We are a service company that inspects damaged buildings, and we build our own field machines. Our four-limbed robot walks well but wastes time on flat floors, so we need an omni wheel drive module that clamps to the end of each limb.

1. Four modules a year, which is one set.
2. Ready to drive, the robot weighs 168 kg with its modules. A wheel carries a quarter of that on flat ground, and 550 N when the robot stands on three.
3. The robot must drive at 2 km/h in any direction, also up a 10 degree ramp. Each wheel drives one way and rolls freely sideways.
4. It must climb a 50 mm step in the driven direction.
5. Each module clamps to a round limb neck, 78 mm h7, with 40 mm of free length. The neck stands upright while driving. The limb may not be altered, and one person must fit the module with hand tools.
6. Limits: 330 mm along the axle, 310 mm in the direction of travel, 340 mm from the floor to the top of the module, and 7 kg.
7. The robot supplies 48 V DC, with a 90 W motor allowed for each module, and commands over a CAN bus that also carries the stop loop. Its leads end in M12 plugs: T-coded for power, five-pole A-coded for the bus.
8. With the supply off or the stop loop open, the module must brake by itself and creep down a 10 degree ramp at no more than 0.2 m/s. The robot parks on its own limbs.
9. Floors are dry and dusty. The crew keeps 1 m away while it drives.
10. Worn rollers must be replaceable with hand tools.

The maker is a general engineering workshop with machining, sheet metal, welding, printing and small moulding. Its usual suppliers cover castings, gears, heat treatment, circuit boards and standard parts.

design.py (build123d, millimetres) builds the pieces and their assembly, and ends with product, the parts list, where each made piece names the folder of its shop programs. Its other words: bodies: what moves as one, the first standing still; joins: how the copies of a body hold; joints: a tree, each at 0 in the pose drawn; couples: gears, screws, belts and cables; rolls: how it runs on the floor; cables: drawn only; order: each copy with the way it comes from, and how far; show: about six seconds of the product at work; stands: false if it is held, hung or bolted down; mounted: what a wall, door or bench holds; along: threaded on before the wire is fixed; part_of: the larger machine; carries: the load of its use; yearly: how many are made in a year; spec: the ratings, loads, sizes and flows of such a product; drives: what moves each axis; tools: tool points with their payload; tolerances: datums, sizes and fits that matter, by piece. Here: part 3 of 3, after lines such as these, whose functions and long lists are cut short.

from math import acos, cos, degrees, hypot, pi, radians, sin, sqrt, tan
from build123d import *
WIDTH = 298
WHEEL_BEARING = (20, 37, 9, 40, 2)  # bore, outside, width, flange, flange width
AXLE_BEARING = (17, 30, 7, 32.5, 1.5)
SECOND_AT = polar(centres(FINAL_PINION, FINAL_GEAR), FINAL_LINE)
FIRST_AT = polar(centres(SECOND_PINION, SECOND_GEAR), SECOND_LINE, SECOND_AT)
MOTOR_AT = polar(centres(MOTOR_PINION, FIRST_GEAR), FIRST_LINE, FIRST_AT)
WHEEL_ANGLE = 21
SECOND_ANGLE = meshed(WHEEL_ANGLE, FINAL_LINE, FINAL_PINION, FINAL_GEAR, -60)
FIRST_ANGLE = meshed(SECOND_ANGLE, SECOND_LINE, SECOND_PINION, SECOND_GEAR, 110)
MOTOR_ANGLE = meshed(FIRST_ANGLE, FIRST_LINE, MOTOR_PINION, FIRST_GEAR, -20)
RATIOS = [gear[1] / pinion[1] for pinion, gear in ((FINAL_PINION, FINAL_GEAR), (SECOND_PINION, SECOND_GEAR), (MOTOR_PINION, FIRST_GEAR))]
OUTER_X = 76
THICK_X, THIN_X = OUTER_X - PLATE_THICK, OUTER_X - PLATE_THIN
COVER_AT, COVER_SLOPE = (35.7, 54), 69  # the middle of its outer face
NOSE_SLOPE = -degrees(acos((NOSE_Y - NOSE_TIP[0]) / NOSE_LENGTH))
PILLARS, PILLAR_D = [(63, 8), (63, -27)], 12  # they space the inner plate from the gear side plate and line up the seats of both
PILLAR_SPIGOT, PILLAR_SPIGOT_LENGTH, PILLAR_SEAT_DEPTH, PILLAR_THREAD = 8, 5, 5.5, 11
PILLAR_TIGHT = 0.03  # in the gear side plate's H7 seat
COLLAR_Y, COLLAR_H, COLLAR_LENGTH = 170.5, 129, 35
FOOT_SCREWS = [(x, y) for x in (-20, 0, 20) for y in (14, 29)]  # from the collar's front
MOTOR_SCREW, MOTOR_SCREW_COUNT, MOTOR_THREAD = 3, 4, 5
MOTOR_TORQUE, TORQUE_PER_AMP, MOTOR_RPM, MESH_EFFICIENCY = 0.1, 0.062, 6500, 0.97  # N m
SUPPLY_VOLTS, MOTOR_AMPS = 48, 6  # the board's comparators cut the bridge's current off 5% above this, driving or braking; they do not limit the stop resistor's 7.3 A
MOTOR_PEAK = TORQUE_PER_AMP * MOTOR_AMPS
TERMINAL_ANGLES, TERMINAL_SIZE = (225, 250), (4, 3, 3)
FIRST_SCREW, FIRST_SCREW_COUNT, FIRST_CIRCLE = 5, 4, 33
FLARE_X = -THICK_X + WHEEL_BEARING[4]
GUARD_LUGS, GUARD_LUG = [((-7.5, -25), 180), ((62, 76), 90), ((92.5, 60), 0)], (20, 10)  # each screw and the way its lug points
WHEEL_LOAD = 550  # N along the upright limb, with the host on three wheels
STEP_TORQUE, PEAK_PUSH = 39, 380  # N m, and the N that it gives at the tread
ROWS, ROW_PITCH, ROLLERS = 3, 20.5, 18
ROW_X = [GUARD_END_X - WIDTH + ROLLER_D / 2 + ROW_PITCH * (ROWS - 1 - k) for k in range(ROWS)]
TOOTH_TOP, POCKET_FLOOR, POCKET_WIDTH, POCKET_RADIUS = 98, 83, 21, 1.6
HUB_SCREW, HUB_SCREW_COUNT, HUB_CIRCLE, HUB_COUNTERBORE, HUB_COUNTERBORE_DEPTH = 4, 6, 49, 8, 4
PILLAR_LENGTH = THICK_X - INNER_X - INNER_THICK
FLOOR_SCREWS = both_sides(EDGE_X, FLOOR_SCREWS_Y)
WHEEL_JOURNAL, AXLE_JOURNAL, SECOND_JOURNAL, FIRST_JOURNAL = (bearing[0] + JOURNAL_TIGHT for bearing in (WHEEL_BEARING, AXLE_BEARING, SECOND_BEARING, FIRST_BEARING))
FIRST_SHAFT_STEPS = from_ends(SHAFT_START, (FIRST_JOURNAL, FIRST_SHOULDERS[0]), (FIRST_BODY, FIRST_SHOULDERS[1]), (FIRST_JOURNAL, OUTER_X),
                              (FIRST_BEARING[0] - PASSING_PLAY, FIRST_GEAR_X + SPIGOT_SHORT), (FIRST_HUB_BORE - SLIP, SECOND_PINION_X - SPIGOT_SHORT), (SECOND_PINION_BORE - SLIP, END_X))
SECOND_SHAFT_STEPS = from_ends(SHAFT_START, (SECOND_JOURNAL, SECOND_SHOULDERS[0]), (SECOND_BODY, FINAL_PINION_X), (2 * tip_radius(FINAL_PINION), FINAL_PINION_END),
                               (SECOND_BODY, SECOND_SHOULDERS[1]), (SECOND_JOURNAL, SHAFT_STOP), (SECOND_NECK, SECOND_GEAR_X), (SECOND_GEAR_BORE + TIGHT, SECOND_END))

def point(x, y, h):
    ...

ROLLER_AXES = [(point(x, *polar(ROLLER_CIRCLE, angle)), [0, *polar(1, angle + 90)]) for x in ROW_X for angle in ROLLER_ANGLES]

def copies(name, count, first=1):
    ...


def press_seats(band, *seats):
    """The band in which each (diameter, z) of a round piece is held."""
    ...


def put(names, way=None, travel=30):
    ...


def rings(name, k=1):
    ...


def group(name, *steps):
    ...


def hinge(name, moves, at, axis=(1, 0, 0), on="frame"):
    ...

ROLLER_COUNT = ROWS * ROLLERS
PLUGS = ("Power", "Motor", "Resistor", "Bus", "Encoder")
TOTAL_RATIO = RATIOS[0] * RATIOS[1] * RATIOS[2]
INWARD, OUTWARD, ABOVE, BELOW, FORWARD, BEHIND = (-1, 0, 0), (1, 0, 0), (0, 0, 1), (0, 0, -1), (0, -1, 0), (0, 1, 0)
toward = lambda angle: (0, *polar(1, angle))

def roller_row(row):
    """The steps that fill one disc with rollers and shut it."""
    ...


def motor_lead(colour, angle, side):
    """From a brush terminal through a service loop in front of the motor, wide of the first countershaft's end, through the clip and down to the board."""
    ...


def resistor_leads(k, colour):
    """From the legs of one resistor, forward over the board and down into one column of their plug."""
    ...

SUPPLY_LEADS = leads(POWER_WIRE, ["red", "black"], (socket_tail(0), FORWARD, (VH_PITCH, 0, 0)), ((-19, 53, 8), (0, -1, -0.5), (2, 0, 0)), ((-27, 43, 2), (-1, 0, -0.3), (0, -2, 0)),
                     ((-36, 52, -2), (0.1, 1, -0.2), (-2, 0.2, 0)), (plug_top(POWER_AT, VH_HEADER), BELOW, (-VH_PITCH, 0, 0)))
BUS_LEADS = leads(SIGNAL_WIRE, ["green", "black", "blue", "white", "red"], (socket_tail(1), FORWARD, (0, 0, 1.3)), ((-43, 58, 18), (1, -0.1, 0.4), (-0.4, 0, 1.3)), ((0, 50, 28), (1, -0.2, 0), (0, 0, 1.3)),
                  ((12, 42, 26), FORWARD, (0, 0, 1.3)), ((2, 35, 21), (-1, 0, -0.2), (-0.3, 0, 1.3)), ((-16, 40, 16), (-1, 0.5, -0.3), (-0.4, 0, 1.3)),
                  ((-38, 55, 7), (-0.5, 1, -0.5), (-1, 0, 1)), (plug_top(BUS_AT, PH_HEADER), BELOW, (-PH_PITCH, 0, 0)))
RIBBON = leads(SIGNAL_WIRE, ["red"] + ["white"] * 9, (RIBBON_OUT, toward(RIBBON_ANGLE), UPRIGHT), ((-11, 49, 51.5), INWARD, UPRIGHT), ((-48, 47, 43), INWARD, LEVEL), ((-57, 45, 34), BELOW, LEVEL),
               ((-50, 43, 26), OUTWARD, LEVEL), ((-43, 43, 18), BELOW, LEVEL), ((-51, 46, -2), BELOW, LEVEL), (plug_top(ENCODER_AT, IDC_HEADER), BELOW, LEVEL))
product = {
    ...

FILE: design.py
    "tolerances": {
        "Axle": press_seats("js5", (WHEEL_JOURNAL, FLARE_X - WHEEL_BEARING[2] / 2), (AXLE_JOURNAL, OUTER_X - AXLE_BEARING[2] / 2)),
        "Second countershaft": press_seats("js5", *[(d, (z0 + z1) / 2) for d, z0, z1 in SECOND_SHAFT_STEPS if d == SECOND_JOURNAL]),
        "First countershaft": press_seats("js5", *[(d, (z0 + z1) / 2) for d, z0, z1 in FIRST_SHAFT_STEPS if d == FIRST_JOURNAL]),
        "Pillar": press_seats("js7", (PILLAR_SPIGOT + PILLAR_TIGHT, PILLAR_LENGTH + PILLAR_SPIGOT_LENGTH / 2)),
    },
    "joints": [
        hinge("wheel", "wheel", point(0, 0, 0)),
        hinge("second countershaft", "second countershaft", point(THICK_X, *SECOND_AT)),
        hinge("first countershaft", "first countershaft", point(THICK_X, *FIRST_AT)),
        hinge("rotor", "rotor", point(THICK_X, *MOTOR_AT)),
        *[hinge(f"roller {n}", f"roller {n}", at, axis, "wheel") for n, (at, axis) in enumerate(ROLLER_AXES, 1)],
    ],
    "couples": [
        {"follows": "second countershaft", "drive": "wheel", "ratio": -RATIOS[0], "between": ["Second countershaft-1", "Final gear-1"]},
        {"follows": "first countershaft", "drive": "second countershaft", "ratio": -RATIOS[1], "between": ["Second pinion-1", "Second gear-1"]},
        {"follows": "rotor", "drive": "first countershaft", "ratio": -RATIOS[2], "between": ["Motor pinion-1", "First gear-1"]},
    ],
    # A 10 degree ramp takes 9.8 N m under WHEEL_LOAD, which is within the rated torque.
    # There is no holding brake. Stopped, the wheel brakes on the stop resistor and creeps down such a ramp at 0.11 m/s, or 0.19 with a hot winding and only two wheels holding; the host parks on its limbs.
    "drives": [{"joint": "wheel", "by": ["Motor-1", "Motor shaft-1"], "rated": round(MOTOR_TORQUE * TOTAL_RATIO * MESH_EFFICIENCY**3, 1),
                "peak": round(MOTOR_PEAK * TOTAL_RATIO * MESH_EFFICIENCY**3), "speed": round(6 * MOTOR_RPM / TOTAL_RATIO), "brake": False}],
    # 48 V, regulated: from the host, behind its stop contactor, 1.7 A running and 6 A peak; power socket, supply leads, 8 A fuse on the board.
    # 12 V 0.5 A for the gate drivers, comparators and relay, 5 V 0.1 A for the encoder, 3.3 V for the controller: made on the board from 48 V.
    # Motor: the board's MOSFET bridge, through a shunt and the stop relay, by the red and the white lead. Encoder: the controller's timer inputs, by the ribbon.
    # The shunt reads both ways; comparators trip the bridge at 6.3 A, and the controller works the winding's heat out from the same signal.
    # Chopper resistor: the board's chopper, by the orange leads; from 53.5 V it takes 3.6 A of braking current off the rail.
    # Stop resistor: by the yellow leads; the relay lays it across the motor whenever the stop loop is open or the power is off.
    # Bus leads: CAN high and low, ground and the host's stop loop, which shuts both gate drivers down and drops the relay when it opens.
    "cables": [*SUPPLY_LEADS, *motor_lead("white", TERMINAL_ANGLES[0], -1), *motor_lead("red", TERMINAL_ANGLES[1], 1), *resistor_leads(0, "orange"), *resistor_leads(1, "yellow"), *BUS_LEADS, *RIBBON],
    # The payload is the host's share, which comes in through the collar and leaves at the tread.
    "tools": [{"on": "Collar base-1", "at": point(0, COLLAR_Y + COLLAR_LENGTH / 2, COLLAR_H), "payload_kg": round(WHEEL_LOAD / 9.81)}],
    "carries": [{"on": copies("Wheel disc", ROWS), "newtons": WHEEL_LOAD, "way": list(BEHIND)}],
    "order": [
        put("Gear side plate-1"), put(copies("Pillar", len(PILLARS)), INWARD, 10), put("Bottom dowel-2", BELOW, 10),
        put(["Motor-1", "Motor shaft-1", "Encoder-1"], INWARD), put(copies("Motor screw", MOTOR_SCREW_COUNT), OUTWARD),
        # Each bearing is pressed up to its shoulder by the inner ring, and its outer ring slides into the plate
        group("second shaft", put("Second countershaft-1"), put(rings("Second"), OUTWARD, 50)),
        put("@second shaft", INWARD, 55),
        group("axle", put("Axle-1"), put(rings("Wheel"), INWARD, 85), put("Axle key-1", toward(WHEEL_ANGLE), 10), put("Final gear-1", OUTWARD, 45),
              put("Axle spacer-1", OUTWARD, 15), put(rings("Axle"), OUTWARD, 10)),
        put("@axle", INWARD, 45), put(rings("Second", 2), INWARD, 15),
        group("first shaft", put("First countershaft-1"), put(rings("First"), OUTWARD, 65), put(rings("First", 2), INWARD, 15)),
        put("@first shaft", INWARD, 65),
        group("inner plate", put("Inner plate-1"), put("Lead clip-1", INWARD, 10), put("Clip screw-1", INWARD, 15)),
        put("@inner plate", INWARD, 20), put(copies("Pillar screw", len(PILLARS)), INWARD, 15),
        put("Guard back-1", OUTWARD, 55),  # the hood's screws hold it later
        put("Motor pinion-1", OUTWARD), put("Motor set screw-1", toward(MOTOR_ANGLE), 10),
        group("first gear", put("First gear hub-1"), put("First gear-1", INWARD, 10), put(copies("First gear screw", FIRST_SCREW_COUNT), INWARD, 15)),
        put("Hub key-1", toward(FIRST_ANGLE), 10), put("@first gear", OUTWARD, 50), put("Hub set screw-1", toward(FIRST_ANGLE), 12),
        # While the second gear is pressed on, its shaft is backed through the inner plate's opening
        put("Countershaft key-1", toward(SECOND_ANGLE), 10), put("Second gear-1", OUTWARD, 35), put("Gear set screw-1", toward(SECOND_ANGLE + 180), 12),
        put("Second pinion-1", OUTWARD), put("Pinion set screw-1", toward(FIRST_ANGLE), 10),
        group("bridge", put("Bridge-1"), put(copies("Bridge dowel", 2), INWARD, 20), put(copies("Bridge dowel", 2, 3), OUTWARD, 20)),
        put("@bridge", INWARD, 15), put(copies("Bridge screw", 2, 3), OUTWARD),
        group("wheel side", put("Wheel side plate-1"), put("Bottom dowel-1", BELOW, 10)),
        put("@wheel side", INWARD, 90), put(copies("Bridge screw", 2), INWARD),
        group("bottom", put("Bottom plate-1"), put("Driver case-1", ABOVE),
              group("board", put("Driver board-1"), put([f"{kind} header-1" for kind in PLUGS], ABOVE, 10)),
              put("@board", ABOVE, 45), put(copies("Board screw", 4), ABOVE, 50)),
        put("@bottom", BELOW, 50), put(copies("Bottom screw", len(FLOOR_SCREWS)) + copies("Inner plate screw", 2), BELOW),
        put("Nose plate-1", toward(NOSE_SLOPE - 90)), put(copies("Nose screw", 4), toward(NOSE_SLOPE - 90)),
        group("rear", put("Rear plate-1"), put(["Power socket-1", "Bus socket-1"], BEHIND, 15), put(copies("Socket nut", 2), FORWARD, 10),
              put(["Chopper resistor-1", "Stop resistor-1"], FORWARD, 10), put(copies("Resistor screw", 2), FORWARD, 15)),
        put("@rear", BEHIND, 15), put([*copies("Rear screw", 4), "Stay screw-1"], BEHIND),
        put([f"{kind} plug-1" for kind in PLUGS], ABOVE, 15),
        put(copies("Corner block", 2), ABOVE), put(copies("Block screw", 4), ABOVE), put(copies("Arm screw", 4), BEHIND),
        put("Lattice cover-1", toward(COVER_SLOPE + 90)), put(copies("Cover screw", 4), toward(COVER_SLOPE + 90)),
        put("Collar base-1", ABOVE), put(copies("Foot screw", len(FOOT_SCREWS)), BELOW), put("Collar cap-1", ABOVE), put(copies("Clamp screw", 2), ABOVE),
        put("Guard hood-1", OUTWARD, 60), put(copies("Guard screw", len(GUARD_LUGS)), OUTWARD),
        group("omni wheel", put("Wheel hub-1"), roller_row(0), put("@row 1", INWARD, 60), put("Row spacer-1", INWARD, 50), put(copies("Flange screw", HUB_SCREW_COUNT), OUTWARD),
              roller_row(1), put("@row 2", INWARD, 40), put("Row spacer-2", INWARD), roller_row(2), put("@row 3", INWARD), put(copies("Tie screw", HUB_SCREW_COUNT), INWARD, 60)),
        put("Axle key-2", toward(WHEEL_ANGLE), 10), put("@omni wheel", INWARD, 60), put("End washer-1", INWARD), put("Axle screw-1", INWARD, 40),
    ],
    "rolls": {"along": list(FORWARD), "wheels": [["wheel", *copies("Roller tyre", ROLLER_COUNT)]], "driven_by": "wheel"},
    "show": [{"move": {"wheel": 360}, "seconds": 2.5}, {"move": {f"roller {n}": 360 for n in range(1, ROLLER_COUNT + 1)}, "seconds": 1.5}, {"move": {"wheel": 0}, "seconds": 2.5}],
    "spec": {"size": [WIDTH, None, None], "volts": SUPPLY_VOLTS, "watts": 90,
             "grams": 5730,
             "loads": [{"joint": "wheel", "newton_metres": STEP_TORQUE},
                       *[{"on": "Wheel disc-2", "newtons": round(hypot(WHEEL_LOAD, PEAK_PUSH)), "way": [0, WHEEL_LOAD, way * PEAK_PUSH], "at": point(ROW_X[1], -TOOTH_TOP, 0)} for way in (-1, 1)]]},
}
